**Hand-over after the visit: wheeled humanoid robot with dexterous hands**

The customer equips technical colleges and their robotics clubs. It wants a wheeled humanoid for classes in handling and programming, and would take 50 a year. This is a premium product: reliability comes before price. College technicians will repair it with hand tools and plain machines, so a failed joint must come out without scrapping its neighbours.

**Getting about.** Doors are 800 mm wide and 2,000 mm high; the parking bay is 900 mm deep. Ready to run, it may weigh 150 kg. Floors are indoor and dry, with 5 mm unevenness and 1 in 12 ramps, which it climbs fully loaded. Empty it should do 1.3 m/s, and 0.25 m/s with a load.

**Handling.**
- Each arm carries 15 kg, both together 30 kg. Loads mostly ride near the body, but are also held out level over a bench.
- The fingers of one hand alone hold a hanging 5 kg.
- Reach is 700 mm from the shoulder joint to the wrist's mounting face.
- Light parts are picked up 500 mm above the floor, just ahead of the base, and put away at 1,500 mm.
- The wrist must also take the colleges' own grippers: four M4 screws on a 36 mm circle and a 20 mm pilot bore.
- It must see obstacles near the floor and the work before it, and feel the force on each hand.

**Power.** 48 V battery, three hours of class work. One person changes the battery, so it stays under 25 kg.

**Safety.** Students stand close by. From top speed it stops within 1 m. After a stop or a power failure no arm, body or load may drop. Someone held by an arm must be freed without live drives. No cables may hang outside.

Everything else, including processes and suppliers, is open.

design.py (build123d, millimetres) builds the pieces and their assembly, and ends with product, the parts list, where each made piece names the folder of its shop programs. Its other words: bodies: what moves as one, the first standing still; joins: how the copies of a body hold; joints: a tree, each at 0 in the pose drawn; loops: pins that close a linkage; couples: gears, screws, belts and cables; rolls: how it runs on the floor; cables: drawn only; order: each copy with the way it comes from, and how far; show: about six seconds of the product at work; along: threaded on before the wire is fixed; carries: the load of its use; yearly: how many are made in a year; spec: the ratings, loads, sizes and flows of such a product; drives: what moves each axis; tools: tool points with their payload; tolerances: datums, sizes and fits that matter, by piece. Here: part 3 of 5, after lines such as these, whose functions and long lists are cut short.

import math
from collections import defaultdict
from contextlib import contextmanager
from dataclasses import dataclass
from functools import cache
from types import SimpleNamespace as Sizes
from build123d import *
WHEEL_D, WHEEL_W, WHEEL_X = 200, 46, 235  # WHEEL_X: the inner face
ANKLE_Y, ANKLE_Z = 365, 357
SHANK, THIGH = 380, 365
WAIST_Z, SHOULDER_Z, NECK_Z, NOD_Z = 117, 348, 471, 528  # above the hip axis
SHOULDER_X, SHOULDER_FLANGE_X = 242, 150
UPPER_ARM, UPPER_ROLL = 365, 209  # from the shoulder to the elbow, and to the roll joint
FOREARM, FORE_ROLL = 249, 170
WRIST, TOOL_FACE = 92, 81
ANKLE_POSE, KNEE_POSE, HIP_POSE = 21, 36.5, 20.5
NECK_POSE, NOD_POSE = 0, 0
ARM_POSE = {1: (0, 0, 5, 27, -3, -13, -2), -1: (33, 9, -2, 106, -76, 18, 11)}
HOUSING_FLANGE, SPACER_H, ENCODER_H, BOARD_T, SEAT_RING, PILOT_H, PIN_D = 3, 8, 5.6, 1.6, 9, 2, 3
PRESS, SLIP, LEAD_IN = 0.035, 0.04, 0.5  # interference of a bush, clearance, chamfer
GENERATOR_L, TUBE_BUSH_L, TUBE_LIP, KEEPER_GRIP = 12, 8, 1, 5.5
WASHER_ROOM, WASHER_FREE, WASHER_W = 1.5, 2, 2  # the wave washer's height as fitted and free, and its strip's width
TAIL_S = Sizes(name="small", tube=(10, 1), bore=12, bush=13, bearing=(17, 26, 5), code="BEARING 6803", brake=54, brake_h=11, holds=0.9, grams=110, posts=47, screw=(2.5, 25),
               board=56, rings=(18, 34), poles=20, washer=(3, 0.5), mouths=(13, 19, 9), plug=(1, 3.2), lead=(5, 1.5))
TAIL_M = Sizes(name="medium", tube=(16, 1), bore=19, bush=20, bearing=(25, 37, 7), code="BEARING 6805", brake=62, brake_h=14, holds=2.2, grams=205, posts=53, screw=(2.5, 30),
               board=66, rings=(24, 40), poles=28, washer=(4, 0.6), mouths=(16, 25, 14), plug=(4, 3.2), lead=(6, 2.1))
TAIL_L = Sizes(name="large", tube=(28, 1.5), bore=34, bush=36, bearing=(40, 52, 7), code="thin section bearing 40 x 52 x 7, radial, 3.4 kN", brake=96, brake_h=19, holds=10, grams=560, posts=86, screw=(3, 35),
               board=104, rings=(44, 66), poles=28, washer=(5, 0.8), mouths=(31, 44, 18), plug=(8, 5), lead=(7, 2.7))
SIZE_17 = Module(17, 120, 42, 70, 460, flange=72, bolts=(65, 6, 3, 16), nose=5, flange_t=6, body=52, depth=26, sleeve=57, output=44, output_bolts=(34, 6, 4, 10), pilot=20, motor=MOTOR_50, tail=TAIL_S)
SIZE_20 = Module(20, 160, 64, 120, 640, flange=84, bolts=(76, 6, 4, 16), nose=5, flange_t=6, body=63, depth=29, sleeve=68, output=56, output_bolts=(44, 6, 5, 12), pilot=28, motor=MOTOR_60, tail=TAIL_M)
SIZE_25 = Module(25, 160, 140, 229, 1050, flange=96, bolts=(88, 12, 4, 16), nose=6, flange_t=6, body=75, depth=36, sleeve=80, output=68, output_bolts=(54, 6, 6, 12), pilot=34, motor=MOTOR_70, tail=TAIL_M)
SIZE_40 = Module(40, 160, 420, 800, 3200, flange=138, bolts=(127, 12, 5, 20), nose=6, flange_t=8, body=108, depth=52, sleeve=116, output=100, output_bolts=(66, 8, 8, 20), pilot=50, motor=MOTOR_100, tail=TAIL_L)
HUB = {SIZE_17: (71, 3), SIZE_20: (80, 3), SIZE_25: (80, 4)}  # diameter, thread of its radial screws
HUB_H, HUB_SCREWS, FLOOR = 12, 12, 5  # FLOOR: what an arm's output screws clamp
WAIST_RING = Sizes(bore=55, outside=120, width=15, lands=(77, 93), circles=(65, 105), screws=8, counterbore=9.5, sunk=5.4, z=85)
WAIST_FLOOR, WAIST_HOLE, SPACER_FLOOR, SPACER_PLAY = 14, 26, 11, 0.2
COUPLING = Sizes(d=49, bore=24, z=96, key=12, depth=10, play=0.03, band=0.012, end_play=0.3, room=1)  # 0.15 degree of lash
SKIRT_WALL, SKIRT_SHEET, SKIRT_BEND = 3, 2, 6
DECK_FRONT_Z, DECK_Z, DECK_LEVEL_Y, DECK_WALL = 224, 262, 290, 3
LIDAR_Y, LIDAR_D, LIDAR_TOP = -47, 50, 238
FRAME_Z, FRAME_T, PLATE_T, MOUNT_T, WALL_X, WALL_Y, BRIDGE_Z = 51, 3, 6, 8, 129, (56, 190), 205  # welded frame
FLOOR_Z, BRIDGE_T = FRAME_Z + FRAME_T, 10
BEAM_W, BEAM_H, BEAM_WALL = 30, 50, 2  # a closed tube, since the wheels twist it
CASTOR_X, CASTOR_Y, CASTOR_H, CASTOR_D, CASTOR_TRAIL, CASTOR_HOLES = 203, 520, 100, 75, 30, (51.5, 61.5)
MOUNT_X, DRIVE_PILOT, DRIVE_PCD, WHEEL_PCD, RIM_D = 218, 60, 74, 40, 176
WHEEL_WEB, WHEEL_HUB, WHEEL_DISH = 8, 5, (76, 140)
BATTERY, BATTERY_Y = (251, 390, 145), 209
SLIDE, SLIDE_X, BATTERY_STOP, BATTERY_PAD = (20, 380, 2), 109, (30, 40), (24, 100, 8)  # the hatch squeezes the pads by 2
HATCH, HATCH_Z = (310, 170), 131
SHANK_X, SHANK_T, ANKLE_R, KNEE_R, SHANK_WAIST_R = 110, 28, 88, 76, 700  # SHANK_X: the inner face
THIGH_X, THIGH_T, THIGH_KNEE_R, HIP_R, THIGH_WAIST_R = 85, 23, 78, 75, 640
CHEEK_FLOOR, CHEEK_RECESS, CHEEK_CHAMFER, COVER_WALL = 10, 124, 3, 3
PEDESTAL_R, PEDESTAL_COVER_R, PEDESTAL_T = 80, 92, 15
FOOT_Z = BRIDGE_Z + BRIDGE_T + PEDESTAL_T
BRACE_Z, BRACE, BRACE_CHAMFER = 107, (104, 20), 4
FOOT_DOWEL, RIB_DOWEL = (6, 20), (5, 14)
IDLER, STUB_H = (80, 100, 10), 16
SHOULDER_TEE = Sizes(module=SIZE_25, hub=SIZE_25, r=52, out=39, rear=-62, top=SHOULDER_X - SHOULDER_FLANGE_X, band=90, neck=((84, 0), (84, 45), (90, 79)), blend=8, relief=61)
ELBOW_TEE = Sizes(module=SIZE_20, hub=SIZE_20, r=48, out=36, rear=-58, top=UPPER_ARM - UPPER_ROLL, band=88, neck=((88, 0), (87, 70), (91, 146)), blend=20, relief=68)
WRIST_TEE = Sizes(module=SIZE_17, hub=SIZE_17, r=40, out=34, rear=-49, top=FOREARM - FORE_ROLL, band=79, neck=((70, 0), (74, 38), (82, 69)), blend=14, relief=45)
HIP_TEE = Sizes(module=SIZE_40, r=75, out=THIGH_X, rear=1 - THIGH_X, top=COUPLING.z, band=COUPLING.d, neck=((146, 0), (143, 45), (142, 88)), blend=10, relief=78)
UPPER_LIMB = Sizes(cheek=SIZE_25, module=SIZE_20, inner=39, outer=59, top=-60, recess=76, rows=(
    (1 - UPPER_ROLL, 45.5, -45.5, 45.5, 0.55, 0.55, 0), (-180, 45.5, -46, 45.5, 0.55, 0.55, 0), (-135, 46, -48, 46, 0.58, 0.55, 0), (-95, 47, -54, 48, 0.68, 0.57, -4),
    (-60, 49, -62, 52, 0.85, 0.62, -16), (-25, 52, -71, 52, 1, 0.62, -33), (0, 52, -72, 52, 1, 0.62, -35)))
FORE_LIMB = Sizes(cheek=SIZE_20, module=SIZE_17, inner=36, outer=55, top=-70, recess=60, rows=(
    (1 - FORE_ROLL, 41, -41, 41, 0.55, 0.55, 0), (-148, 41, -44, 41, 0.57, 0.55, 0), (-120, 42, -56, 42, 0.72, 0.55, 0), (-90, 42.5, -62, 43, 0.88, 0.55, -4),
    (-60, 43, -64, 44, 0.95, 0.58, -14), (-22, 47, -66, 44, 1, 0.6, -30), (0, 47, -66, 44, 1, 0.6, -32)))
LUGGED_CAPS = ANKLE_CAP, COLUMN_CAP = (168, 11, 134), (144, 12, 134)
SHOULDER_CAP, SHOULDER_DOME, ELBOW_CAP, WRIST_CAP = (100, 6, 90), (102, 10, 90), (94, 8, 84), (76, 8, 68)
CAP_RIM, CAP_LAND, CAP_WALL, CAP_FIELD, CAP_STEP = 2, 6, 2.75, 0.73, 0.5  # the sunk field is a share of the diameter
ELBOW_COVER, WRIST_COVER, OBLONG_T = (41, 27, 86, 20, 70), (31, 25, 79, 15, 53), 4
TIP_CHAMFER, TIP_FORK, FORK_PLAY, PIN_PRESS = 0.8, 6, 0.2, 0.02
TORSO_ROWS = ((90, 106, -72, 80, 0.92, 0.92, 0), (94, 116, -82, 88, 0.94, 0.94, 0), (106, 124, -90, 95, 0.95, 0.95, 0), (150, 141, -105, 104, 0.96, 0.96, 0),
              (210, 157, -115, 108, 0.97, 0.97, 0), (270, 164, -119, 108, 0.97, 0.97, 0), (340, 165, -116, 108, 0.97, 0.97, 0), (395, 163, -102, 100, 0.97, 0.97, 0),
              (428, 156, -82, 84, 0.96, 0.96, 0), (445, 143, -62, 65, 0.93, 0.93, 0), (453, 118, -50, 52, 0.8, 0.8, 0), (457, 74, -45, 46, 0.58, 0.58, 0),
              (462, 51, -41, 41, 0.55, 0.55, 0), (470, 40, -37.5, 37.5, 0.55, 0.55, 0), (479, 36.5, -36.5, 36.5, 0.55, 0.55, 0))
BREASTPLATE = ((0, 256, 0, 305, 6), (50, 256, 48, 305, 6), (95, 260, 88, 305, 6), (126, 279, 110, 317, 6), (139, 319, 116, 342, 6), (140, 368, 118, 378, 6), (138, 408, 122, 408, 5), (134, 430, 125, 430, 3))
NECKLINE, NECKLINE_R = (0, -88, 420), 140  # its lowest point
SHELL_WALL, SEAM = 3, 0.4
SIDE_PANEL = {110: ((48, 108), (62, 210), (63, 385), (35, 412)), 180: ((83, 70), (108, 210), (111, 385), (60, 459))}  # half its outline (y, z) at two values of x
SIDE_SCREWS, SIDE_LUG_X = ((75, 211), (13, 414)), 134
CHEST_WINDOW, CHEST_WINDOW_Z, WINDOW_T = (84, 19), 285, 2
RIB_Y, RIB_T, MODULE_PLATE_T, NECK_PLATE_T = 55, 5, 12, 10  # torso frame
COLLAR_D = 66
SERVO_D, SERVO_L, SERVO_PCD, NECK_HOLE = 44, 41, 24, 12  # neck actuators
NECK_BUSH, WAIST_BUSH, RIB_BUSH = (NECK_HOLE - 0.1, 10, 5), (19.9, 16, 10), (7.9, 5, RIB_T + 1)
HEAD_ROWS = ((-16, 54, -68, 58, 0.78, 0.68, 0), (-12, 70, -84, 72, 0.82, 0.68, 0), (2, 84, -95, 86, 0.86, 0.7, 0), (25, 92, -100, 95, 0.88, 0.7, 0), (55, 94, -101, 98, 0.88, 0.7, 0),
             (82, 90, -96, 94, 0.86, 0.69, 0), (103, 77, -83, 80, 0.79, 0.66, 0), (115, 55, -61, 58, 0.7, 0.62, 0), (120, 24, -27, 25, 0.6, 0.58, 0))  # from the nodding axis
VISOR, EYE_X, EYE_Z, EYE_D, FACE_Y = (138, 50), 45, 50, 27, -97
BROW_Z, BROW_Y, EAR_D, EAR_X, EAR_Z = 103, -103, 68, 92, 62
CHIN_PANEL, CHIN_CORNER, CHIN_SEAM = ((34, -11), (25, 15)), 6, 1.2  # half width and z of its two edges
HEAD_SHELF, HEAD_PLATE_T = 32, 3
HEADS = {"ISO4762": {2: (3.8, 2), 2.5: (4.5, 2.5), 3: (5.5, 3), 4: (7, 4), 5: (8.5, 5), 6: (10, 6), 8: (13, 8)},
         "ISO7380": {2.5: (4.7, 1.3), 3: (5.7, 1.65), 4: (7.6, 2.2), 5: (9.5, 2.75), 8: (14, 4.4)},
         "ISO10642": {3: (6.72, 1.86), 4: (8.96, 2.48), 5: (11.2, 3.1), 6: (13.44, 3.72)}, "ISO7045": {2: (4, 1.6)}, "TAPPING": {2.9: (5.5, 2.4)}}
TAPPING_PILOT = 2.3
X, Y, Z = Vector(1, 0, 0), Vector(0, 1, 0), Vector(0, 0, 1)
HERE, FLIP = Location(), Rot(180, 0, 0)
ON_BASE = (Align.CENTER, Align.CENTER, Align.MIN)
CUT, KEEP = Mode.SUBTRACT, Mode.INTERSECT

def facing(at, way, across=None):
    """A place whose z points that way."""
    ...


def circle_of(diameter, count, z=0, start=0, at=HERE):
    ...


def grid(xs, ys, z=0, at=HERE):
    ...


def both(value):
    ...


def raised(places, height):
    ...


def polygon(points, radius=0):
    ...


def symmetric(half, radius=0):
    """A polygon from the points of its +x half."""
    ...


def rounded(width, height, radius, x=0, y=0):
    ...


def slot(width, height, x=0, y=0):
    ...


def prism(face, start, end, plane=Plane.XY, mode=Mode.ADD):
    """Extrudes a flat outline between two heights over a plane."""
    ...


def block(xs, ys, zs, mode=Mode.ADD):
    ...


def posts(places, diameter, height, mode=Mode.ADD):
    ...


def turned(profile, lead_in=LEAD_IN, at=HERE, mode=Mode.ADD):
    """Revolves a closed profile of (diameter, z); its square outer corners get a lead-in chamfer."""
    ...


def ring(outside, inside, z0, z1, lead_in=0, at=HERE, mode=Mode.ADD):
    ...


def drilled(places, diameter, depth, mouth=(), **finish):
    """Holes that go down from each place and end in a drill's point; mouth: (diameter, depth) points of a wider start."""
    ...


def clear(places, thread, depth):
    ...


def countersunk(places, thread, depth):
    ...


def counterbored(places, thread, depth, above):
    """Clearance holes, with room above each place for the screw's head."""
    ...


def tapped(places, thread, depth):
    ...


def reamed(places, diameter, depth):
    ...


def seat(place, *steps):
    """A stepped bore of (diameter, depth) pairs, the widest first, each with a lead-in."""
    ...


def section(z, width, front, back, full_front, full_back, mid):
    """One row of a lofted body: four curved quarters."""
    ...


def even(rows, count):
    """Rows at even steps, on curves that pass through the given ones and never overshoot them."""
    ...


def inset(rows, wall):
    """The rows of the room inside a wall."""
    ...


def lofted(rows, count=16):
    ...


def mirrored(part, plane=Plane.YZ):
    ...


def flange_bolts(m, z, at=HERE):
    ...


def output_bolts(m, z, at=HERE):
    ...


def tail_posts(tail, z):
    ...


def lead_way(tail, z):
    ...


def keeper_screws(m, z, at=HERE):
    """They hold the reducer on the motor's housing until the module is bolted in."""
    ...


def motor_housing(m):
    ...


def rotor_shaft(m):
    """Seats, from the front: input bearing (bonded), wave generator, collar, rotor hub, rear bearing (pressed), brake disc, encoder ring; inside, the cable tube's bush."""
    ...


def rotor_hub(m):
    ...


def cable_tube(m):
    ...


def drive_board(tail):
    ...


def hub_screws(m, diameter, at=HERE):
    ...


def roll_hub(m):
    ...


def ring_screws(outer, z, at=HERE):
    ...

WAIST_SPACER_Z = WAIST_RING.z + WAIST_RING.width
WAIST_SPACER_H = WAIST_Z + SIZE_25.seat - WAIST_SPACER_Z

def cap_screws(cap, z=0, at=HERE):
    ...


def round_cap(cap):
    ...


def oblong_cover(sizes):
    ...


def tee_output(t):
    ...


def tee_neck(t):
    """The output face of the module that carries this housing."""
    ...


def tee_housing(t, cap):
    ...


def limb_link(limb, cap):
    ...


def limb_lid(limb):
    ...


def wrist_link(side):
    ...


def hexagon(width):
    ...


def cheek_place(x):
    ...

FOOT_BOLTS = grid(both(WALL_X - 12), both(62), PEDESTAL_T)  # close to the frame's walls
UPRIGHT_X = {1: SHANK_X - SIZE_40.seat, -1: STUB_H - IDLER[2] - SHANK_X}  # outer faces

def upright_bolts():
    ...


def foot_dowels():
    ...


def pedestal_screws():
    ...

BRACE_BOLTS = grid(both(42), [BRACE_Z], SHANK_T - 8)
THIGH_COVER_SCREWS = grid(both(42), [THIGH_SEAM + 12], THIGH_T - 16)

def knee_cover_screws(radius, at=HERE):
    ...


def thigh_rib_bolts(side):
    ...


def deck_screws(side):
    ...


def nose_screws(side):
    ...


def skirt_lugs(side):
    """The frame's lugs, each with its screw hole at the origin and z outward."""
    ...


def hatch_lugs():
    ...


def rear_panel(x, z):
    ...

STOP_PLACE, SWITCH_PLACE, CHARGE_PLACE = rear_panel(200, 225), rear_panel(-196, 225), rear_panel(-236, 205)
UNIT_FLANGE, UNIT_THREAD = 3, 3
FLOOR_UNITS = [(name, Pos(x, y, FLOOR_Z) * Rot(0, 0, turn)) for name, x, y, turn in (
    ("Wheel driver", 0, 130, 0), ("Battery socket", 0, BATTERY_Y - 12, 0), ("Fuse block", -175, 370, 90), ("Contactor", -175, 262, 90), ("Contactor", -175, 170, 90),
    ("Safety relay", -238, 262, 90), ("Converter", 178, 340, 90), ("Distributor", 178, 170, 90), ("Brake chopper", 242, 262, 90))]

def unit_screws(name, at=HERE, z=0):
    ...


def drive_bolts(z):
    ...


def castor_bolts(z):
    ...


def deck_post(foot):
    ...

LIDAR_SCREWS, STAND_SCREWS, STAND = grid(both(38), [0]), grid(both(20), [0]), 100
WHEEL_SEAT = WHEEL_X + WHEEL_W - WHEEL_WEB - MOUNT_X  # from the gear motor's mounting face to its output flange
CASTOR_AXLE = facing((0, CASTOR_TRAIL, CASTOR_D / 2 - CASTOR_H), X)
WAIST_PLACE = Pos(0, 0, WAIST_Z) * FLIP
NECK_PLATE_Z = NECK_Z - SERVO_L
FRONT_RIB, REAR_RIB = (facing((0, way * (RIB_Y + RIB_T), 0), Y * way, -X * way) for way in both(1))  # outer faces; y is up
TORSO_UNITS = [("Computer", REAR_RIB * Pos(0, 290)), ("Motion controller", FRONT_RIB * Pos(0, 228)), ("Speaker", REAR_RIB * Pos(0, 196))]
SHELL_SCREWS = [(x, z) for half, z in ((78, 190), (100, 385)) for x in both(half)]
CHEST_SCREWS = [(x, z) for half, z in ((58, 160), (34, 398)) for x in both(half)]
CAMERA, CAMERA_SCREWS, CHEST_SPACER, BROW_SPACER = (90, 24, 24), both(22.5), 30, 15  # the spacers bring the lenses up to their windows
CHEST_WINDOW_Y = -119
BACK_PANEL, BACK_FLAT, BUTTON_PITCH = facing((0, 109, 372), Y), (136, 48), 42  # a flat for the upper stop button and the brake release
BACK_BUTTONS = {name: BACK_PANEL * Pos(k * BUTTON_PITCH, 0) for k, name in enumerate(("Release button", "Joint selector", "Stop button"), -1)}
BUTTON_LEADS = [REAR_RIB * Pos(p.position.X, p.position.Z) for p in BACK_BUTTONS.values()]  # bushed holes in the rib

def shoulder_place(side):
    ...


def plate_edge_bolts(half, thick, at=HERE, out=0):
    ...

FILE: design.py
def module_plates():
    return [at * Pos(0, 0, -SIZE_25.seat) for at in (WAIST_PLACE, shoulder_place(1), shoulder_place(-1))]


def rib_bolts(way):
    bolts = [p for at in module_plates() for p in plate_edge_bolts(44, MODULE_PLATE_T, at, RIB_T)] + plate_edge_bolts(20, NECK_PLATE_T, Pos(0, 0, NECK_PLATE_Z), RIB_T)
    return [p for p in bolts if p.position.Y * way > 0]


def plate_dowels(at=HERE, out=0):
    return plate_edge_bolts(32, MODULE_PLATE_T, at, out)


def module_plate_blank():
    block(both(RIB_Y), both(RIB_Y), (-MODULE_PLATE_T, 0))
    seat(HERE, (SIZE_25.sleeve, MODULE_PLATE_T))
    tapped(flange_bolts(SIZE_25, 0), 4, MODULE_PLATE_T + 2)
    tapped(plate_edge_bolts(44, MODULE_PLATE_T), 5, 13)
    reamed(plate_dowels(), RIB_DOWEL[0] - PIN_PRESS, RIB_DOWEL[1] - RIB_T)


def make_module_plate():
    with BuildPart() as plate:
        module_plate_blank()
    return plate.part


def make_waist_plate():
    with BuildPart() as plate:
        module_plate_blank()
        clear(ring_screws(True, 0), 5, MODULE_PLATE_T)
    return plate.part


def servo_screws(z=0, at=HERE):
    return circle_of(SERVO_PCD, 4, z, 45, at)


def make_neck_plate():
    with BuildPart() as plate:
        block(both(36), both(RIB_Y), (-NECK_PLATE_T, 0))
        posts([HERE], NECK_HOLE, -NECK_PLATE_T, CUT)
        clear(servo_screws(), 3, NECK_PLATE_T)
        tapped(plate_edge_bolts(20, NECK_PLATE_T), 5, 13)
    return plate.part


def rib_blank(face, way):
    plane = Plane(face)
    prism(symmetric([(64, WAIST_Z + 9), (138, 285), (138, 402), (34, NECK_PLATE_Z + 2)], 6), -RIB_T, 0, plane)
    for window in (rounded(44, 20, 5, 0, WAIST_Z + 6), rounded(104, 92, 10, 0, 221), *(rounded(52, 62, 10, x, 338) for x in both(84))):
        prism(window, -RIB_T, 0, plane, CUT)
    clear(rib_bolts(way), 5, RIB_T)
    reamed([p for at in module_plates() for p in plate_dowels(at, RIB_T) if p.position.Y * way > 0], RIB_DOWEL[0], RIB_T)
    tapped([p for name, at in TORSO_UNITS if at.position.Y * way > 0 for p in unit_screws(name, at)], UNIT_THREAD, RIB_T + 2)


def make_front_rib():
    with BuildPart() as rib:
        rib_blank(FRONT_RIB, -1)
        clear([FRONT_RIB * Pos(p) for p in CHEST_SCREWS] + grid(CAMERA_SCREWS, [CHEST_WINDOW_Z], at=FRONT_RIB), 3, RIB_T)
    return rib.part


def make_rear_rib():
    with BuildPart() as rib:
        rib_blank(REAR_RIB, 1)
        tapped([REAR_RIB * Pos(p) for p in SHELL_SCREWS], 4, RIB_T + 2)
        posts([REAR_RIB * Pos(p) for p in CHEST_SCREWS], 14, -RIB_T, CUT)  # a driver reaches the chest's screws through these
        drilled(BUTTON_LEADS, round(RIB_BUSH[0]), RIB_T + 0.5)
    return rib.part


@cache
def torso_body(wall):
    return lofted(inset(TORSO_ROWS, wall), 48)


def on_chest(x, z, rise):
    row = min(even(TORSO_ROWS, 300), key=lambda r: abs(r[0] - z))
    outline = section(*row).positions([k / 400 for k in range(400)])
    return Vector(x, min((p for p in outline if p.Y < 0), key=lambda p: abs(p.X - x)).Y - rise, z)


def side_opening(gap, side=1):
    """A side panel's outline. It narrows inward, so that the seam stands square to the skin."""
    outlines = [Plane.YZ.offset(side * x) * symmetric([(y + gap, z + gap * (1 if z > SHOULDER_Z else -1)) for y, z in half], 30) for x, half in SIDE_PANEL.items()]
    return Solid.make_loft([outline.outer_wire() for outline in outlines], ruled=True)


def side_screws(side, rows=SIDE_SCREWS, out=3):
    return [facing((side * (SIDE_LUG_X + out), y, z), X * side) for half, z in rows for y in both(half)]


def breastplate():
    """The raised shield on the chest, which ends in a neckline and fades out toward the shoulders."""
    rows = [(z, width - 4, front - rise, back - 20, *rest) for (z, width, front, back, *rest), rise in zip(TORSO_ROWS[4:10], (6, 6, 6, 6, 5, -8))]
    facets = [(on_chest(x0, z0, 0), on_chest(x1, z1, rise)) for x0, z0, x1, z1, rise in BREASTPLATE]
    foot, crease = ([a + (b - a) * share for a, b in facets] for share in (-0.2, 1.25))
    wires = []
    for half in ([Vector(p.X, -30, p.Z) for p in crease], foot, crease, [Vector(p.X, -150, p.Z) for p in crease]):
        points = [Vector(-p.X, p.Y, p.Z) for p in half[:0:-1]] + half
        corners = [points[-1], points[-1] + Z * 30, points[0] + Z * 30, points[0]]
        wires.append(Wire([Edge.make_spline(points, parameters=list(range(len(points)))), *(Edge.make_line(a, b) for a, b in zip(corners, corners[1:]))]))
    with BuildPart() as shield:
        add(lofted(rows))
        add(Solid.make_loft(wires, ruled=True), mode=KEEP)
        with Locations(Plane(NECKLINE, X, (0, -1, -0.35)).location * Pos(0, NECKLINE_R)):
            Cylinder(NECKLINE_R, 200, mode=CUT)
    return shield.part


def thigh_relief(wall):
    """Takes off the chest's lower corners, where the thigh's cheeks come at the hip's full bend."""
    for side in both(1):
        prism(polygon([(-24, 80 + wall), (-110, 110.5 + wall), (-110, 70), (-24, 70)]), *sorted((side * (THIGH_X - 2 - wall), side * 150)), Plane.YZ, CUT)

def torso_shell(way):
    """The chest (-1) or the back (1), with lugs for the side panels and bosses that stand on the frame's rib."""
    rib, spots = (FRONT_RIB, CHEST_SCREWS) if way < 0 else (REAR_RIB, SHELL_SCREWS)
    with BuildPart() as room:
        add(torso_body(SHELL_WALL))
        posts([rib * Pos(p) for p in spots], 10 if way < 0 else 14, 80, CUT)
        if way < 0:
            prism(slot(CHEST_WINDOW[0] + 18, CHEST_WINDOW[1] + 16, 0, CHEST_WINDOW_Z), 113, 140, Plane.XZ, CUT)
            thigh_relief(SHELL_WALL)
        else:
            prism(slot(*BACK_FLAT), -12, 0, Plane(BACK_PANEL), CUT)
    with BuildPart() as lugs:
        for y, z in SIDE_SCREWS:
            for side in both(1):
                block((side * (SIDE_LUG_X - 12), side * SIDE_LUG_X), (way * (y - 5), way * 130), (z - 6, z + 6))
        add(torso_body(SHELL_WALL / 2), mode=KEEP)
    with BuildPart() as shell:
        add(torso_body(0))
        if way < 0:
            add(breastplate())
            thigh_relief(0)
        add(room.part, mode=CUT)
        block(both(200), (2 + way * SEAM / 2, -way * 200), (0, 500), CUT)
        for side in both(1):
            add(side_opening(SEAM, side), mode=CUT)
        posts([Pos(0, 0, 80)], WAIST_RING.outside + 6, 20, CUT)
        posts([Pos(0, 0, NECK_Z)], COLLAR_D + 2.5, 20, CUT)
        add(lugs.part)
        drilled([p for side in both(1) for p in side_screws(side, out=0) if p.position.Y * way > 0], TAPPING_PILOT, 9)
    return shell.part


def window_seat(size, z, y):
    """A bevelled recess with a ledge for a window, in a wall that faces -y."""
    width, height = size
    loft([Plane.XZ.offset(out - y) * slot(width + grow, height + grow, 0, z) for out, grow in ((-WINDOW_T, 0.5), (0, 0.5), (8, 16))], ruled=True, mode=CUT)
    prism(slot(width - 5, height - 5, 0, z), -y - 14, -y, Plane.XZ, CUT)


def make_chest():
    with BuildPart() as chest:
        add(torso_shell(-1))
        window_seat(CHEST_WINDOW, CHEST_WINDOW_Z, CHEST_WINDOW_Y)
        prism(slot(CAMERA[0] + 2, CAMERA[1] + 2, 0, CHEST_WINDOW_Z), 100, -CHEST_WINDOW_Y - WINDOW_T - 2.5, Plane.XZ, CUT)
        drilled([FRONT_RIB * Pos(p) * FLIP for p in CHEST_SCREWS], TAPPING_PILOT, 10)
    return chest.part


def make_back():
    with BuildPart() as back:
        add(torso_shell(1))
        prism(slot(*BACK_FLAT), -10, 0, Plane(BACK_PANEL))
        prism(slot(BACK_FLAT[0] - 8, BACK_FLAT[1] - 8), -13, -SHELL_WALL, Plane(BACK_PANEL), CUT)
        posts(BACK_BUTTONS.values(), 22.3, -SHELL_WALL, CUT)  # IEC 60947-5-1 panel holes
        counterbored([REAR_RIB * Pos(*p, 3) for p in SHELL_SCREWS], 4, 3, 70)
        for x in range(-48, 49, 12):
            for length, z in ((80, 290), (30, 196)):  # air for the computer, and the speaker's grille
                prism(slot(4, length, x, z), -130, -90, Plane.XZ, CUT)
    return back.part


@cache
def side_panel():
    shoulder = facing((0, 0, SHOULDER_Z), X)
    with BuildPart() as room:
        add(torso_body(SHELL_WALL))
        posts(side_screws(1, out=0.1), 11, 50, CUT)
    with BuildPart() as panel:
        add(torso_body(0))
        add(side_opening(0), mode=KEEP)
        vent = Plane((135, 0, 134), Y, (1, 0, -0.38))
        loft([vent.offset(out) * rounded(width, width + 22, 9) for out, width in ((-3, 40), (4, 28))])
        turned([(0, 149), (154, 149), (150, 162), (146, 167), (124, 167), (118, 172), (0, 172)], 0, shoulder)  # collar round the shoulder
        add(room.part, mode=CUT)
        ring(SHOULDER_TEE.band + 6, 0, 100, 200, at=shoulder, mode=CUT)
        posts(grid(both(5), range(-16, 12, 9), -10, vent.location), 5, 20, CUT)
        counterbored(side_screws(1), 2.9, 3, 50)
    return panel.part


def side_panel_half(way):
    with BuildPart() as half:
        add(side_panel())
        block((0, 200), both(200), (SHOULDER_Z + way * SEAM / 2, SHOULDER_Z - way * 300), CUT)
    return half.part


def make_window():
    with BuildPart() as window:
        prism(slot(*CHEST_WINDOW), -WINDOW_T, 0)
    return window.part


def make_depth_camera():
    """It looks along z and has tapped holes in its back."""
    length, height, depth = CAMERA
    with BuildPart() as camera:
        prism(slot(length, height), 0, depth)
        posts(grid((-28, 0, 28), [0], depth), 9, -1, CUT)
        posts(grid(CAMERA_SCREWS, [0]), 3, 8, CUT)
    return camera.part


# ================================================================ neck and head; the head is drawn from its nodding axis
NOD_PLACE = facing((SERVO_L - 20, 0, 0), X)
NOD_H = NOD_Z - NECK_Z
SHELF_SCREWS = grid((-12, 10), [0], HEAD_SHELF)
HEAD_BOSSES = grid(both(56), (-34, 34), HEAD_SHELF)
STEREO_Y, BROW_CAMERA_Y = -76, -58
CAMERA_FEET, STEREO_FEET = (grid(both(x), [y], HEAD_SHELF + HEAD_PLATE_T) for x, y in ((34, BROW_CAMERA_Y + 16), (36, STEREO_Y)))
COLLAR_SCREWS = [facing((-25, y, 18), -X) for y in both(8)]


def make_servo_case():
    with BuildPart() as case:
        turned([(10, -SERVO_L), (SERVO_D, -SERVO_L), (SERVO_D, -1), (32.1, -1), (32.1, -10), (10, -10)])
        posts(servo_screws(-SERVO_L), 3, 8, CUT)
    return case.part


def make_servo_output():
    with BuildPart() as output:
        ring(32, 10, -9.9, 0, LEAD_IN)
        posts(servo_screws(), 3, -8, CUT)
    return output.part


def make_neck_bracket():
    with BuildPart() as bracket:
        block((-25, 20), both(16), (0, 5))
        block((-25, -20), both(16), (0, 75))
        rear = facing((-25, 0, NOD_H), -X)
        clear(servo_screws(5), 3, 5)
        countersunk(servo_screws(at=rear), 3, 5)
        drilled([Pos(0, 0, 5), rear], NECK_HOLE, 5.5)
        tapped(COLLAR_SCREWS, 3, 6.5)
    return bracket.part


def make_neck_collar():
    with BuildPart() as collar:
        turned([(COLLAR_D, 1), (COLLAR_D, 22), (70, 33), (76, 44), (76, 50), (71, 50), (71, 44.5), (65, 33.5), (61, 22.5), (61, 1)], 0)
        block((-29.5, -25.1), both(13), (1, 24))
        block((-31.5, -28), both(8), (1, 24))
        counterbored(raised(COLLAR_SCREWS, 3), 3, 3, 10)
    return collar.part


def make_head_bracket():
    x = NOD_PLACE.position.X
    with BuildPart() as bracket:
        block((x, x + 4), both(15), (HEAD_SHELF - 45, HEAD_SHELF))
        block((x - 41, x + 4), both(15), (HEAD_SHELF - 4, HEAD_SHELF))
        clear(servo_screws(4, NOD_PLACE), 3, 4)
        drilled(raised([NOD_PLACE], 4), 10, 4.5)
        tapped(SHELF_SCREWS, 4, 6)
    return bracket.part


def make_head_plate():
    top = HEAD_SHELF + HEAD_PLATE_T
    with BuildPart() as plate:
        prism(symmetric([(46, -86), (64, -60), (64, 44)], 6), HEAD_SHELF, top)
        prism(rounded(50, 26, 8, 0, -36), HEAD_SHELF, top, mode=CUT)
        clear(raised(SHELF_SCREWS, HEAD_PLATE_T), 4, HEAD_PLATE_T)
        clear(raised(HEAD_BOSSES, HEAD_PLATE_T) + STEREO_FEET, 3, HEAD_PLATE_T)
        tapped(CAMERA_FEET, 3, HEAD_PLATE_T + 1)
    return plate.part


def make_camera_bracket():
    top = HEAD_SHELF + HEAD_PLATE_T
    with BuildPart() as bracket:
        block(both(40), (BROW_CAMERA_Y, BROW_CAMERA_Y + 25), (top, top + 3))
        block(both(40), (BROW_CAMERA_Y, BROW_CAMERA_Y + 3), (top, top + 75))
        clear(raised(CAMERA_FEET, 3) + [facing((x, BROW_CAMERA_Y + 3, BROW_Z), Y) for x in CAMERA_SCREWS], 3, 3)
    return bracket.part


def make_stereo_camera():
    with BuildPart() as camera:
        block(both(56), both(6), (0, 28))
        posts([facing((x, -6, EYE_Z - HEAD_SHELF - HEAD_PLATE_T), -Y) for x in both(EYE_X)], 16, 3)
        posts(grid(both(36), [0]), 3, 7, CUT)
    return camera.part


def ear_place(side):
    return facing((side * EAR_X, 0, EAR_Z), X * side, Y * side)


EAR_SCREW = Pos(0, -27, 2)


def head_body(wall):
    """The skull with the visor's bezel and the camera pod on the brow."""
    with BuildPart() as body:
        add(lofted(inset(HEAD_ROWS, wall), 22))
        if not wall:
            loft([Plane.XZ.offset(y) * slot(VISOR[0] + grow, VISOR[1] + grow, 0, EYE_Z) for y, grow in ((76, 22), (-FACE_Y - 2, 7))])
        loft([Plane.XZ.offset(y) * rounded(width - 2 * wall, high - low - 2 * wall, 14 - wall, 0, (high + low) / 2)
              for y, width, low, high in ((-40, 70, 70, 113), (20, 104, 70, 123), (70, 108, 76, 122), (-BROW_Y - 2 * wall, 98, 87, 119))])
    return body.part


def chin_outline(gap):
    (wide, low), (narrow, high) = CHIN_PANEL
    return symmetric([(wide + gap, low - gap), (narrow + gap, high + gap)], CHIN_CORNER + gap)


@cache
def head_shell():
    wall = 2.5
    with BuildPart() as room:
        add(head_body(wall))
        prism(slot(VISOR[0] + 9, VISOR[1] + 9, 0, EYE_Z), -FACE_Y - 5 - wall, 120, Plane.XZ, CUT)  # wall behind the visor
    with BuildPart() as shell:
        add(head_body(0))
        with BuildPart(mode=CUT):  # the seam round the chin panel
            prism(chin_outline(CHIN_SEAM), 60, 120, Plane.XZ)
            prism(chin_outline(0), 60, 120, Plane.XZ, CUT)
            split(bisect_by=Plane.XY.offset(CHIN_PANEL[0][1] + CHIN_CORNER))
            add(Pos(0, 0.7, 0.3) * lofted(HEAD_ROWS, 22), mode=CUT)
        with BuildPart():
            add(Pos(0, -2.5, -1) * lofted(HEAD_ROWS, 22))
            prism(chin_outline(0), 60, 120, Plane.XZ, KEEP)
        for side in both(1):
            turned([(0, -18), (EAR_D + 11, -18), (EAR_D + 2, 0), (0, 0)], 0, ear_place(side))
        add(room.part, mode=CUT)
        for side in both(1):
            turned([(0, -12), (EAR_D - 6, -12), (EAR_D, -1), (0, -1)], 0, ear_place(side))
            posts([ear_place(side)], EAR_D + 30, 10, CUT)
            posts([ear_place(side)], 36, -12, CUT)
        loft([Plane.XZ.offset(out - FACE_Y) * slot(VISOR[0] + grow, VISOR[1] + grow, 0, EYE_Z) for out, grow in ((-5, 0.5), (10, 6))], mode=CUT)
        posts([facing((x, FACE_Y, EYE_Z), Y) for x in both(EYE_X)], EYE_D - 6, 20, CUT)
        window_seat(CHEST_WINDOW, BROW_Z, BROW_Y + 1)
        prism(slot(10, 2, 0, 4), 80, 120, Plane.XZ, CUT)  # microphone
        prism(rounded(79, 108, 30), -30, 5, mode=CUT)
    return shell.part


def head_half(way):
    """What lies above (1) or below (-1) the stepped seam."""
    gap = way * SEAM / 2
    add(head_shell())
    prism(polygon([(-130, EYE_Z + gap), (-58 - gap, EYE_Z + gap), (-58 - gap, EAR_Z + gap), (130, EAR_Z + gap), (130, way * 200), (-130, way * 200)]), *both(120), Plane.YZ, KEEP)


def make_lower_head():
    with BuildPart() as bosses:
        posts(HEAD_BOSSES, 9, -50)
        add(lofted(inset(HEAD_ROWS, 1.2), 22), mode=KEEP)
    with BuildPart() as shell:
        head_half(-1)
        add(bosses.part)
        for side in both(1):  # cheeks beside the neck
            prism(symmetric([(7, -30), (24, -14)], 0), side * 40, side * 45, Plane.YZ)
            clear([ear_place(side) * EAR_SCREW], 2.9, 14)
        drilled(HEAD_BOSSES, TAPPING_PILOT, 10)
    return shell.part


def make_upper_head():
    with BuildPart() as shell:
        head_half(1)
        for side in both(1):  # tabs that the ears' screws go into
            block((side * (EAR_X - 20), side * (EAR_X - 12.2)), both(7), (EAR_Z - 34, EAR_Z + 26))
            block((side * (EAR_X - 20), side * (EAR_X - 10)), both(7), (EAR_Z + 19, EAR_Z + 26))
            drilled([ear_place(side) * EAR_SCREW * Pos(0, 0, -14)], TAPPING_PILOT, 10)
    return shell.part


def make_ear():
    with BuildPart() as ear:
        turned([(0, 0), (EAR_D, 0), (EAR_D, 2), (EAR_D - 14, 8), (0, 8)], 0)
        counterbored([EAR_SCREW], 2.9, 2, 8)
    return ear.part


def make_visor():
    with BuildPart() as visor:
        prism(slot(*VISOR), 0, WINDOW_T)
        posts(grid(both(EYE_X), [0]), EYE_D + 0.4, WINDOW_T, CUT)
    return visor.part


def make_eye():
    with BuildPart() as eye:
        Cylinder(EYE_D / 2, WINDOW_T, align=ON_BASE)
    return eye.part


def make_screw(standard, thread, length):
    head, height = HEADS[standard][thread]
    crown = {"ISO4762": [(thread, 0), (head, 0), (head, height), (0, height)],
             "ISO10642": [(thread, -height), (head, 0), (0, 0)]}.get(standard, [(thread, 0), (head, 0), (head, height / 4), (0.6 * head, height), (0, height)])
    with BuildPart() as screw:
        turned([(0, -length), (thread, -length), *crown], 0)
        prism(hexagon(0.7 * thread), crown[-1][1] - 0.6 * height, crown[-1][1], mode=CUT)
    return screw.part


# ================================================================ pieces that come in several sizes or hands
def make_motor_housing_17():
    return motor_housing(SIZE_17)


def make_rotor_shaft_17():
    return rotor_shaft(SIZE_17)


def make_rotor_hub_17():
    return rotor_hub(SIZE_17)


def make_cable_tube_17():
    return cable_tube(SIZE_17)


def make_motor_housing_20():
    return motor_housing(SIZE_20)


def make_rotor_shaft_20():
    return rotor_shaft(SIZE_20)


def make_rotor_hub_20():
    return rotor_hub(SIZE_20)


def make_cable_tube_20():
    return cable_tube(SIZE_20)


def make_motor_housing_25():
    return motor_housing(SIZE_25)


def make_rotor_shaft_25():
    return rotor_shaft(SIZE_25)


def make_rotor_hub_25():
    return rotor_hub(SIZE_25)


def make_cable_tube_25():
    return cable_tube(SIZE_25)


def make_motor_housing_40():
    return motor_housing(SIZE_40)


def make_rotor_shaft_40():
    return rotor_shaft(SIZE_40)


def make_rotor_hub_40():
    return rotor_hub(SIZE_40)


def make_cable_tube_40():
    return cable_tube(SIZE_40)


def make_roll_hub_17():
    return roll_hub(SIZE_17)


def make_roll_hub_20():
    return roll_hub(SIZE_20)


def make_roll_hub_25():
    return roll_hub(SIZE_25)


def make_drive_board_small():
    return drive_board(TAIL_S)


def make_drive_board_medium():
    return drive_board(TAIL_M)


def make_drive_board_large():
    return drive_board(TAIL_L)


def make_shoulder_housing():
    return tee_housing(SHOULDER_TEE, SHOULDER_DOME)


def make_elbow_housing():
    return tee_housing(ELBOW_TEE, ELBOW_CAP)


def make_wrist_housing():
    return tee_housing(WRIST_TEE, WRIST_CAP)


def make_upper_arm():
    return limb_link(UPPER_LIMB, SHOULDER_CAP)


def make_forearm():
    return limb_link(FORE_LIMB, ELBOW_COVER)


def make_upper_arm_lid():
    return limb_lid(UPPER_LIMB)


def make_forearm_lid():
    return limb_lid(FORE_LIMB)


def make_left_wrist_link():
    return wrist_link(1)


def make_right_wrist_link():
    return wrist_link(-1)


def make_ankle_cap():
    return round_cap(ANKLE_CAP)


def make_column_cap():
    return round_cap(COLUMN_CAP)


def make_shoulder_cap():
    return round_cap(SHOULDER_CAP)


def make_elbow_cap():
    return round_cap(ELBOW_CAP)


def make_wrist_cap():
    return round_cap(WRIST_CAP)


def make_elbow_cover():
    return oblong_cover(ELBOW_COVER)


def make_wrist_cover():
    return oblong_cover(WRIST_COVER)


def make_long_deck_post():
    return deck_post(FLOOR_Z)


def make_short_deck_post():
    return deck_post(CASTOR_H + PLATE_T)


def make_left_upper_panel():
    return side_panel_half(1)


def make_left_lower_panel():
    return side_panel_half(-1)


def make_right_upper_panel():
    return mirrored(side_panel_half(1))


def make_right_lower_panel():
    return mirrored(side_panel_half(-1))


# ================================================================ assembly: every copy's place, body and joins, in the order of fitting
PLACES, BODIES, STEPS = defaultdict(list), defaultdict(list), [[]]
JOINS, JOINTS, COUPLES, LOOPS, DRIVES, TOOLS, CABLES = [], [], [], [], [], [], []
SIDE = {1: "left", -1: "right"}


def point(place, at=(0, 0, 0)):
    return [round(v, 4) for v in (place * Pos(Vector(at))).position]


def direction(place, way=Z):
    return [round(v, 7) for v in (place * Pos(Vector(way))).position - place.position]


def copy(piece, place, body):
    PLACES[piece].append(place)
    name = f"{piece}-{len(PLACES[piece])}"
    BODIES[body].append(name)
    return name


def put(names, place=HERE, way=Z, travel=40, path=None):
    """One step of the order; way and path are seen from place."""
    step = {"put": list(names)}
    if any("put" in earlier for earlier in STEPS[-1]):
        step |= {"path": [direction(place, move) for move in path]} if path else {"from": direction(place, way), "travel": travel}
    STEPS[-1].append(step)


def fit(piece, place, body, way=Z, travel=40, path=None, **joins):
    """Glue on a round metal seat is retaining compound."""
    name = copy(piece, place, body)
    put([name], place, way, travel, path)
    JOINS.extend([name, other, kind] for kind, other in joins.items())
    return name


@contextmanager
def group(name, place, way=Z, travel=60, path=None):
    """What is built aside and then fitted as one."""
    STEPS.append([])
    yield
    steps = STEPS.pop()
    STEPS[-1].append({"group": name, "steps": steps})
    put([f"@{name}"], place, way, travel, path)


def screws(standard, thread, length, places, body, room=2):
    """Socket screws are class 12.9 or 10.9; all screws in metal go in with medium thread locker."""
    piece = f"Screw {standard} {'' if standard == 'TAPPING' else 'M'}{thread:g}x{length:g}"
    by_way = defaultdict(list)
    for place in places:
        by_way[tuple(round(v, 5) for v in direction(place))].append(copy(piece, place, body))
    for way, names in by_way.items():
        put(names, HERE, way, length + room)


def hinge(name, on, moves, place, axis=Z, span=None, pose=0, **more):
    JOINTS.append({"name": name, "type": "hinge", "on": on, "moves": moves, "at": point(place), "axis": direction(place, axis), **({"range": [end - pose for end in span]} if span else {}), **more})


def ball_bearing(label, place, outer_body, inner_body, housing=None, travel=30, way=Z):
    """The outer ring is set in its housing with retaining compound, or else it floats."""
    outer, inner = copy(f"{label} outer ring", place, outer_body), copy(f"{label} inner ring", place, inner_body)
    put([outer, inner], place, way, travel)
    if housing:
        JOINS.append([outer, housing, "glue"])
    return inner


def dowels(size, places, body, into, sunk=None):
    for place in raised(places, -(sunk or size[1] / 2)):
        fit("Dowel {}x{}".format(*size), place, body, Z, size[1], press=into)


def joint_module(m, joint, fixed, case_body, moving, output_body, speed):
    """Builds a module aside and bolts it into its seat. fixed and moving: its output face, as the two links see it."""
    n, tail, rotor_body = m.size, m.tail, f"{joint} rotor"
    rear = fixed * Pos(0, 0, -m.spacers) * FLIP
    with group(f"{joint} module", fixed, Z, m.board + 10):
        housing = fit(f"Motor housing {n}", fixed, case_body)
        fit(f"Lead bush {tail.name}", fixed * Pos(0, 0, 0.5 - m.wall) * FLIP * lead_way(tail, 0)[0], case_body, Z, 15, glue=housing)
        stator = fit(f"Stator {n}", fixed * Pos(0, 0, -m.stack), case_body, Z, m.wall, glue=housing)
        with group(f"{joint} reducer", fixed, Z, m.board):
            case, output = copy(f"Reducer case {n}", fixed, case_body), copy(f"Reducer output {n}", moving, output_body)
            generator, washer = copy(f"Wave generator {n}", fixed, rotor_body), copy(f"Wave washer {n}", moving * Pos(0, 0, tail.bearing[2] - m.front + (WASHER_ROOM - WASHER_FREE) / 2), output_body)
            front = [copy(f"Input bearing {n} {part} ring", fixed * Pos(0, 0, -m.front), body) for part, body in (("outer", output_body), ("inner", rotor_body))]
            put([case, output, generator, washer, *front])
            # Bush and rear bearing are pressed while the shaft stands on its front end; then it slides into the reducer by hand, with retaining compound.
            with group(f"{joint} shaft", fixed, -Z, 22):
                shaft = fit(f"Rotor shaft {n}", fixed, rotor_body, glue=generator)
                fit(f"Tube bush {tail.name}", rear * Pos(0, 0, 3 - TUBE_BUSH_L), rotor_body, Z, 12, press=shaft)
                hub = fit(f"Rotor hub {n}", fixed, rotor_body, -Z, m.board - m.depth, glue=shaft)
                rotor = fit(f"Rotor {n}", fixed * Pos(0, 0, -m.stack), rotor_body, -Z, m.board - m.depth, glue=hub)
                race = ball_bearing(f"Rotor bearing {tail.name}", fixed * Pos(0, 0, -m.wall - tail.bearing[2]), case_body, rotor_body, housing, m.board - m.wall, -Z)
            tube = fit(f"Cable tube {n}", moving, output_body, -Z, m.board + PILOT_H, glue=output)
        screws("ISO7380", 2.5, 8, keeper_screws(m, KEEPER_GRIP, fixed), case_body)
        yoke, disc = (copy(f"Brake {part} {tail.name}", fixed * Pos(0, 0, -m.brake) * FLIP, body) for part, body in (("yoke", case_body), ("disc", rotor_body)))
        put([yoke, disc], fixed, -Z, 35)
        JOINS.extend([[front[1], shaft, "glue"], [race, shaft, "press"], [disc, shaft, "glue"]])
        fit(f"Motor encoder ring {tail.name}", rear, rotor_body, Z, 12, glue=shaft)
        fit(f"Output encoder ring {tail.name}", rear, output_body, Z, 12, glue=tube)
        for place in tail_posts(tail, 0):
            fit("Drive spacer large" if tail is TAIL_L else "Drive spacer", rear * place, case_body, Z, 12)
        fit(f"Drive board {tail.name}", rear * Pos(0, 0, SPACER_H), case_body, Z, 12)
        screws("ISO4762", *tail.screw, [rear * p for p in tail_posts(tail, SPACER_H + BOARD_T)], case_body)
    screws("ISO4762", *m.bolts[2:], flange_bolts(m, -m.nose, fixed), case_body, 12)
    hinge(rotor_body, case_body, rotor_body, fixed)
    COUPLES.append({"follows": rotor_body, "drive": joint, "ratio": -m.ratio, "between": [generator, output], "unit": True})
    DRIVES.append({"joint": joint, "by": [stator, rotor], "rated": m.rated, "peak": m.peak, "speed": speed, "brake": True})
    return Sizes(m=m, fixed=fixed, moving=moving, case=case_body, output=output_body, board=rear * Pos(0, 0, SPACER_H + BOARD_T))


def bolt_to_output(m, place, body, floor=FLOOR):
    screws("ISO4762", *m.output_bolts[2:], output_bolts(m, floor, place), body, 10)


def fit_hub(m, place, body):
    fit(f"Roll hub {m.size}", place, body)
    bolt_to_output(m, place, body)


def screw_to_hub(t, frame, body):
    screws("ISO10642", HUB[t.hub][1], 12 if t.hub is SIZE_25 else 10, hub_screws(t.hub, t.band, frame * tee_neck(t)), body)


def fit_cap(piece, sizes, place, body):
    fit(piece, place, body, Z, 15)
    screws("ISO7380", 2.5, 8, cap_screws(sizes, CAP_RIM, place), body, 6)


def fit_idler(place, housing, housing_body, stub_body):
    race = ball_bearing("Idler bearing", place * Pos(0, 0, -STUB_H), housing_body, stub_body, housing, 20)
    fit("Idler stub", place, stub_body, Z, 20, glue=race)


def fit_panel_device(piece, place, body, wall):
    fit(piece, place, body, Z, 50)
    fit("Panel nut", place * Pos(0, 0, -wall) * FLIP, body, Z, 48)


def fit_unit(name, place, body):
    fit(name, place, body, Z, 160 if body == "base" else 20)
    screws("ISO4762", UNIT_THREAD, UNIT_FLANGE + (FRAME_T if body == "base" else RIB_T), unit_screws(name, place, UNIT_FLANGE), body)


ANKLE_AT = Pos(0, ANKLE_Y, ANKLE_Z)
SHANK_AT = ANKLE_AT * Rot(ANKLE_POSE, 0, 0)
THIGH_AT = SHANK_AT * Pos(0, 0, SHANK) * Rot(-KNEE_POSE, 0, 0)
TORSO_AT = THIGH_AT * Pos(0, 0, THIGH) * Rot(HIP_POSE, 0, 0)
NECK_AT = TORSO_AT * Pos(0, 0, NECK_Z) * Rot(0, 0, NECK_POSE)
HEAD_AT = NECK_AT * Pos(0, 0, NOD_H) * Rot(NOD_POSE, 0, 0)
WHEELS, FITTED = [], {}  # FITTED: each joint's module, for the cables


def assemble_base():
    floor = fit("Frame floor", Pos(0, 0, FRAME_Z), "base")  # the frame is MIG welded
    walls = [fit("Frame wall", facing((x, 0, 0), X), "base", Y, weld=floor) for x in (-WALL_X - FRAME_T, WALL_X)]
    mounts = {side: cheek_place(side * MOUNT_X) * Pos(0, WHEEL_D / 2) for side in both(1)}
    beam = fit("Frame beam", facing((0, WALL_Y[0] + BEAM_W / 2, FLOOR_Z + BEAM_H / 2), X), "base", Y, weld=floor)
    pads = []
    for side, wall in zip(both(1), walls):
        JOINS.extend([beam, other, "weld"] for other in (wall, fit("Drive mount", mounts[side], "base", Y, weld=floor)))
        pad = fit("Castor pad", Pos(side * CASTOR_X, CASTOR_Y, CASTOR_H) * Rot(0, 0, 90 - 90 * side), "base", X, weld=wall)
        pads.append(pad)
        JOINS.append([fit("Battery stop", facing((side * (WALL_X - BATTERY_STOP[0] / 2), BATTERY_Y, FLOOR_Z), -Y), "base", Y, weld=floor), wall, "weld"])
        for place, on in zip(skirt_lugs(side), (floor, floor, pad)):
            fit("Frame lug", place, "base", weld=on)
        fit("Frame lug", hatch_lugs()[side > 0], "base", weld=wall)
        for piece, place, on in zip(("Long deck post", "Short deck post"), raised(deck_screws(side)[1:], -DECK_WALL), (floor, pad)):
            fit(piece, place, "base", weld=on)
    bridge = fit("Frame bridge", Pos(0, ANKLE_Y, BRIDGE_Z), "base", weld=walls[0])
    bulkhead = fit("Frame bulkhead", facing((0, CASTOR_Y, 0), -Y), "base", Y, 110)
    JOINS.extend([[bridge, walls[1], "weld"], *([bulkhead, other, "weld"] for other in walls + pads)])
    for x in both(SLIDE_X):
        fit("Slide strip", Pos(x, BATTERY_Y + BATTERY[1] / 2, FLOOR_Z), "base", Z, 20, glue=floor)
    for side, name in SIDE.items():
        at, fork, roller, wheel = Pos(side * CASTOR_X, CASTOR_Y, CASTOR_H), f"{name} castor", f"{name} castor wheel", f"{name} wheel"
        parts = [copy("Castor plate", at, "base"), *(copy(f"Castor {part}", at, fork) for part in ("fork", "spring", "arm")), copy("Castor wheel", at, roller)]
        put(parts, at, -Z, 60)
        screws("ISO7380", 8, 12, [at * p * FLIP for p in castor_bolts(-2.5)], "base", CASTOR_H)
        hinge(fork, "base", fork, at)
        hinge(roller, fork, roller, at * CASTOR_AXLE)
        WHEELS.append([roller, parts[-1]])
        motor = [copy("Wheel motor", mounts[side], "base"), copy("Wheel motor output", mounts[side] * Pos(0, 0, WHEEL_SEAT), wheel)]
        put(motor, mounts[side], path=[-Z * (WHEEL_SEAT + 12), Y * 150])
        screws("ISO4762", 6, 16, [mounts[side] * p for p in drive_bolts(MOUNT_T)], "base")
        hinge(wheel, "base", wheel, mounts[side], Z * side)
        DRIVES.append({"joint": wheel, "by": motor, "rated": 14, "peak": 40, "speed": 860, "brake": True})
    for name, place in FLOOR_UNITS:
        fit_unit(name, place, "base")
    stand = Pos(0, LIDAR_Y, FLOOR_Z + STAND)
    fit("Lidar stand", stand, "base", Z, 110)
    screws("ISO4762", UNIT_THREAD, 6, [stand * p for p in raised(STAND_SCREWS, 3 - STAND)], "base")
    fit("Lidar", stand, "base")
    screws("ISO4762", UNIT_THREAD, 6, [stand * p for p in raised(LIDAR_SCREWS, UNIT_FLANGE)], "base")
    foot = Pos(0, ANKLE_Y, FOOT_Z - PEDESTAL_T)
    with group("pedestal", HERE):
        dowels(FOOT_DOWEL, [foot * p for p in foot_dowels()], "base", fit("Pedestal foot", foot, "base"))
        fit("Drive upright", ANKLE_AT * cheek_place(UPRIGHT_X[1]), "base", Y)
        fit("Idler upright", ANKLE_AT * cheek_place(UPRIGHT_X[-1]), "base", Y)
        screws("ISO4762", 8, 20, [foot * p for p in upright_bolts()], "base")
    screws("ISO4762", 8, 25, [foot * p for p in FOOT_BOLTS], "base")
    with group("front skirt", HERE, -Y, 300):
        fit("Right skirt", HERE, "base", -X, glue=fit("Left skirt", HERE, "base"))
    screws("ISO7380", 4, 10, raised([skirt_lugs(side)[0] for side in both(1)], 3), "base")
    with group("rear skirt", HERE, Y, 500):
        fit("Castor guard", HERE, "base", -Z, glue=fit("Rear skirt", HERE, "base"))
    screws("ISO7380", 4, 10, raised(skirt_lugs(1)[1:] + skirt_lugs(-1)[1:], SKIRT_SHEET), "base")
    for piece, place in (("Stop button", STOP_PLACE), ("Main switch", SWITCH_PLACE), ("Charging socket", CHARGE_PLACE)):
        fit_panel_device(piece, place, "base", SKIRT_SHEET)
    fit("Battery", Pos(0, BATTERY_Y + BATTERY[1] / 2, FLOOR_Z + SLIDE[2]), "base", Y, BATTERY[1] + 20)
    with group("hatch", HERE, Y):
        hatch = fit("Hatch", rear_panel(0, HATCH_Z), "base")
        for x in both(SLIDE_X):
            fit("Battery pad", rear_panel(x, HATCH_Z) * FLIP, "base", glue=hatch)
    screws("ISO7380", 4, 10, raised(hatch_lugs(), 2 * SKIRT_SHEET), "base")
    for side, name in SIDE.items():
        at, body = mounts[side] * Pos(0, 0, WHEEL_SEAT), f"{name} wheel"
        with group(body, at):
            WHEELS.append([body, fit("Tyre", at, body, Z, 50, glue=fit("Wheel", at, body))])
        screws("ISO10642", 5, 16, circle_of(WHEEL_PCD, 6, WHEEL_HUB, at=at), body)

def assemble_deck():
    fit("Rear deck", HERE, "base", Y, 150)
    fit("Deck", HERE, "base", -Y, 200)
    screws("TAPPING", 2.9, 13, [deck_screws(side)[0] for side in both(1)], "base")
    screws("ISO7380", 4, 10, deck_screws(1)[1:] + deck_screws(-1)[1:], "base")
    fit("Nose panel", HERE, "base", Z, 70)
    screws("TAPPING", 2.9, 13, nose_screws(1) + nose_screws(-1), "base")


def assemble_column():
    left, right, top = cheek_place(SHANK_X), cheek_place(-SHANK_X), Pos(0, SHANK)
    hips = {side: THIGH_AT * cheek_place(side * THIGH_X) * Pos(0, THIGH) for side in both(1)}
    hinge("ankle", "base", "shank", SHANK_AT, X, (0, 80), ANKLE_POSE)
    hinge("knee", "shank", "thigh", THIGH_AT, -X, (0, 150), KNEE_POSE)
    hinge("hip", "thigh", "pelvis", TORSO_AT, X, (0, 115), HIP_POSE)
    FITTED["ankle"] = joint_module(SIZE_40, "ankle", ANKLE_AT * left * Rot(0, 0, 180), "base", SHANK_AT * left, "shank", 30)
    fit_idler(SHANK_AT * right, "Idler upright-1", "base", "shank")
    fit("Pedestal cover", ANKLE_AT, "base", Z, 200)
    screws("ISO7380", 3, 16, [ANKLE_AT * p for p in pedestal_screws()], "base")

    def shank_cheek(name, place):
        with group(f"{name} shank cheek", SHANK_AT * place, Z, 20):
            fit("Shank skin", SHANK_AT * place, "shank", -Z, glue=fit("Shank cheek", SHANK_AT * place, "shank"))
        bolt_to_output(SIZE_40, SHANK_AT * place, "shank", CHEEK_FLOOR)

    shank_cheek("left", left)
    with group("thigh", THIGH_AT, -X, 20):
        fit("Thigh drive cheek", THIGH_AT * cheek_place(THIGH_X), "thigh")
        FITTED["knee"] = joint_module(SIZE_40, "knee", THIGH_AT * left, "thigh", SHANK_AT * left * top, "shank", 50)
        fit("Thigh rib", THIGH_AT, "thigh", -X)
        with group("hip block", TORSO_AT, -X):
            block_name = fit("Hip block", TORSO_AT, "pelvis")
            FITTED["hip"] = joint_module(SIZE_40, "hip", TORSO_AT * tee_output(HIP_TEE), "pelvis", hips[1], "thigh", 45)
            fit_idler(hips[-1], block_name, "pelvis", "thigh")
        idler = fit("Thigh idler cheek", THIGH_AT * cheek_place(-THIGH_X), "thigh")
        for side in both(1):
            bolt_to_output(SIZE_40, hips[side], "thigh", CHEEK_FLOOR)
            screws("ISO4762", 6, 16, [THIGH_AT * p for p in thigh_rib_bolts(side)], "thigh")
        fit_idler(SHANK_AT * right * top, idler, "thigh", "shank")
        for turn in (0, 180):
            fit("Thigh cover", THIGH_AT * Rot(0, 0, turn), "thigh", -Y, 90)
        for side in both(1):
            screws("TAPPING", 2.9, 16, [THIGH_AT * cheek_place(side * THIGH_X) * p for p in THIGH_COVER_SCREWS], "thigh")
            screws("ISO7380", 3, 8, knee_cover_screws(THIGH_KNEE_R - 1.3, THIGH_AT * cheek_place(side * THIGH_X)), "thigh")
            fit_cap("Column cap", COLUMN_CAP, hips[side] * Pos(0, 0, THIGH_T), "thigh")
    fit("Shank brace", SHANK_AT * Pos(0, 0, BRACE_Z), "shank", -X)
    shank_cheek("right", right)
    for place in (SHANK_AT * left, SHANK_AT * right):
        bolt_to_output(SIZE_40, place * top, "shank", CHEEK_FLOOR)
        screws("ISO4762", 6, 30, [place * p for p in BRACE_BOLTS], "shank")
        fit_cap("Ankle cap", ANKLE_CAP, place * Pos(0, 0, SHANK_T), "shank")
        fit_cap("Column cap", COLUMN_CAP, place * top * Pos(0, 0, SHANK_T), "shank")


def arm_frames(side):
    """The seven joints' frames and axes; with the arm hanging they are all parallel to the torso's."""
    offsets = ((side * SHOULDER_X, 0, SHOULDER_Z), (0, 0, 0), (0, 0, -UPPER_ARM), (0, 0, 0), (0, 0, -FOREARM), (0, 0, 0), (0, 0, -WRIST))
    axes = (-X, -Y * side, Z * side, -X, Z * side, -X, Y * side)
    frames = [TORSO_AT]
    for offset, axis, angle in zip(offsets, axes, ARM_POSE[side]):
        frames.append(frames[-1] * Pos(offset) * Rot(*(axis * angle)))
    return frames[1:], axes


def arm_bodies(side):
    return ["torso", *(f"{SIDE[side]} {link}" for link in ("shoulder", "upper arm", "elbow housing", "forearm", "wrist", "wrist link", "hand"))]


def shoulder_frame(side):
    return arm_frames(side)[0][0] * facing((0, 0, 0), -X * side, -Y)


def assemble_waist():
    hinge("waist", "pelvis", "torso", TORSO_AT * Pos(0, 0, WAIST_Z), Z, both(90))
    waist, race, spacer = TORSO_AT * WAIST_PLACE, TORSO_AT * Pos(0, 0, WAIST_RING.z), TORSO_AT * Pos(0, 0, WAIST_SPACER_Z)
    ball_bearing("Waist bearing", race, "pelvis", "torso")
    screws("ISO4762", 5, 20, ring_screws(True, WAIST_RING.width - WAIST_RING.sunk, race), "pelvis")
    fit("Waist spacer", spacer, "torso")
    screws("ISO4762", 5, 20, ring_screws(False, SPACER_FLOOR - WAIST_RING.sunk, spacer), "torso")
    fit("Waist slider", TORSO_AT * Pos(0, 0, COUPLING.z), "pelvis", Z, 50)
    with group("waist drive", spacer):
        fit("Waist plate", TORSO_AT * module_plates()[0], "torso")
        FITTED["waist"] = joint_module(SIZE_25, "waist", waist, "torso", waist, "pelvis", 90)
        fit("Waist bush", waist * Pos(0, 0, PILOT_H + 0.5), "pelvis", Z, 15, glue=fit("Waist hub", waist, "pelvis"))
        screws("ISO10642", *SIZE_25.output_bolts[2:], output_bolts(SIZE_25, FLOOR, waist), "pelvis", 12)
    screws("ISO4762", 5, 25, ring_screws(True, WAIST_SPACER_H + MODULE_PLATE_T, spacer), "torso")
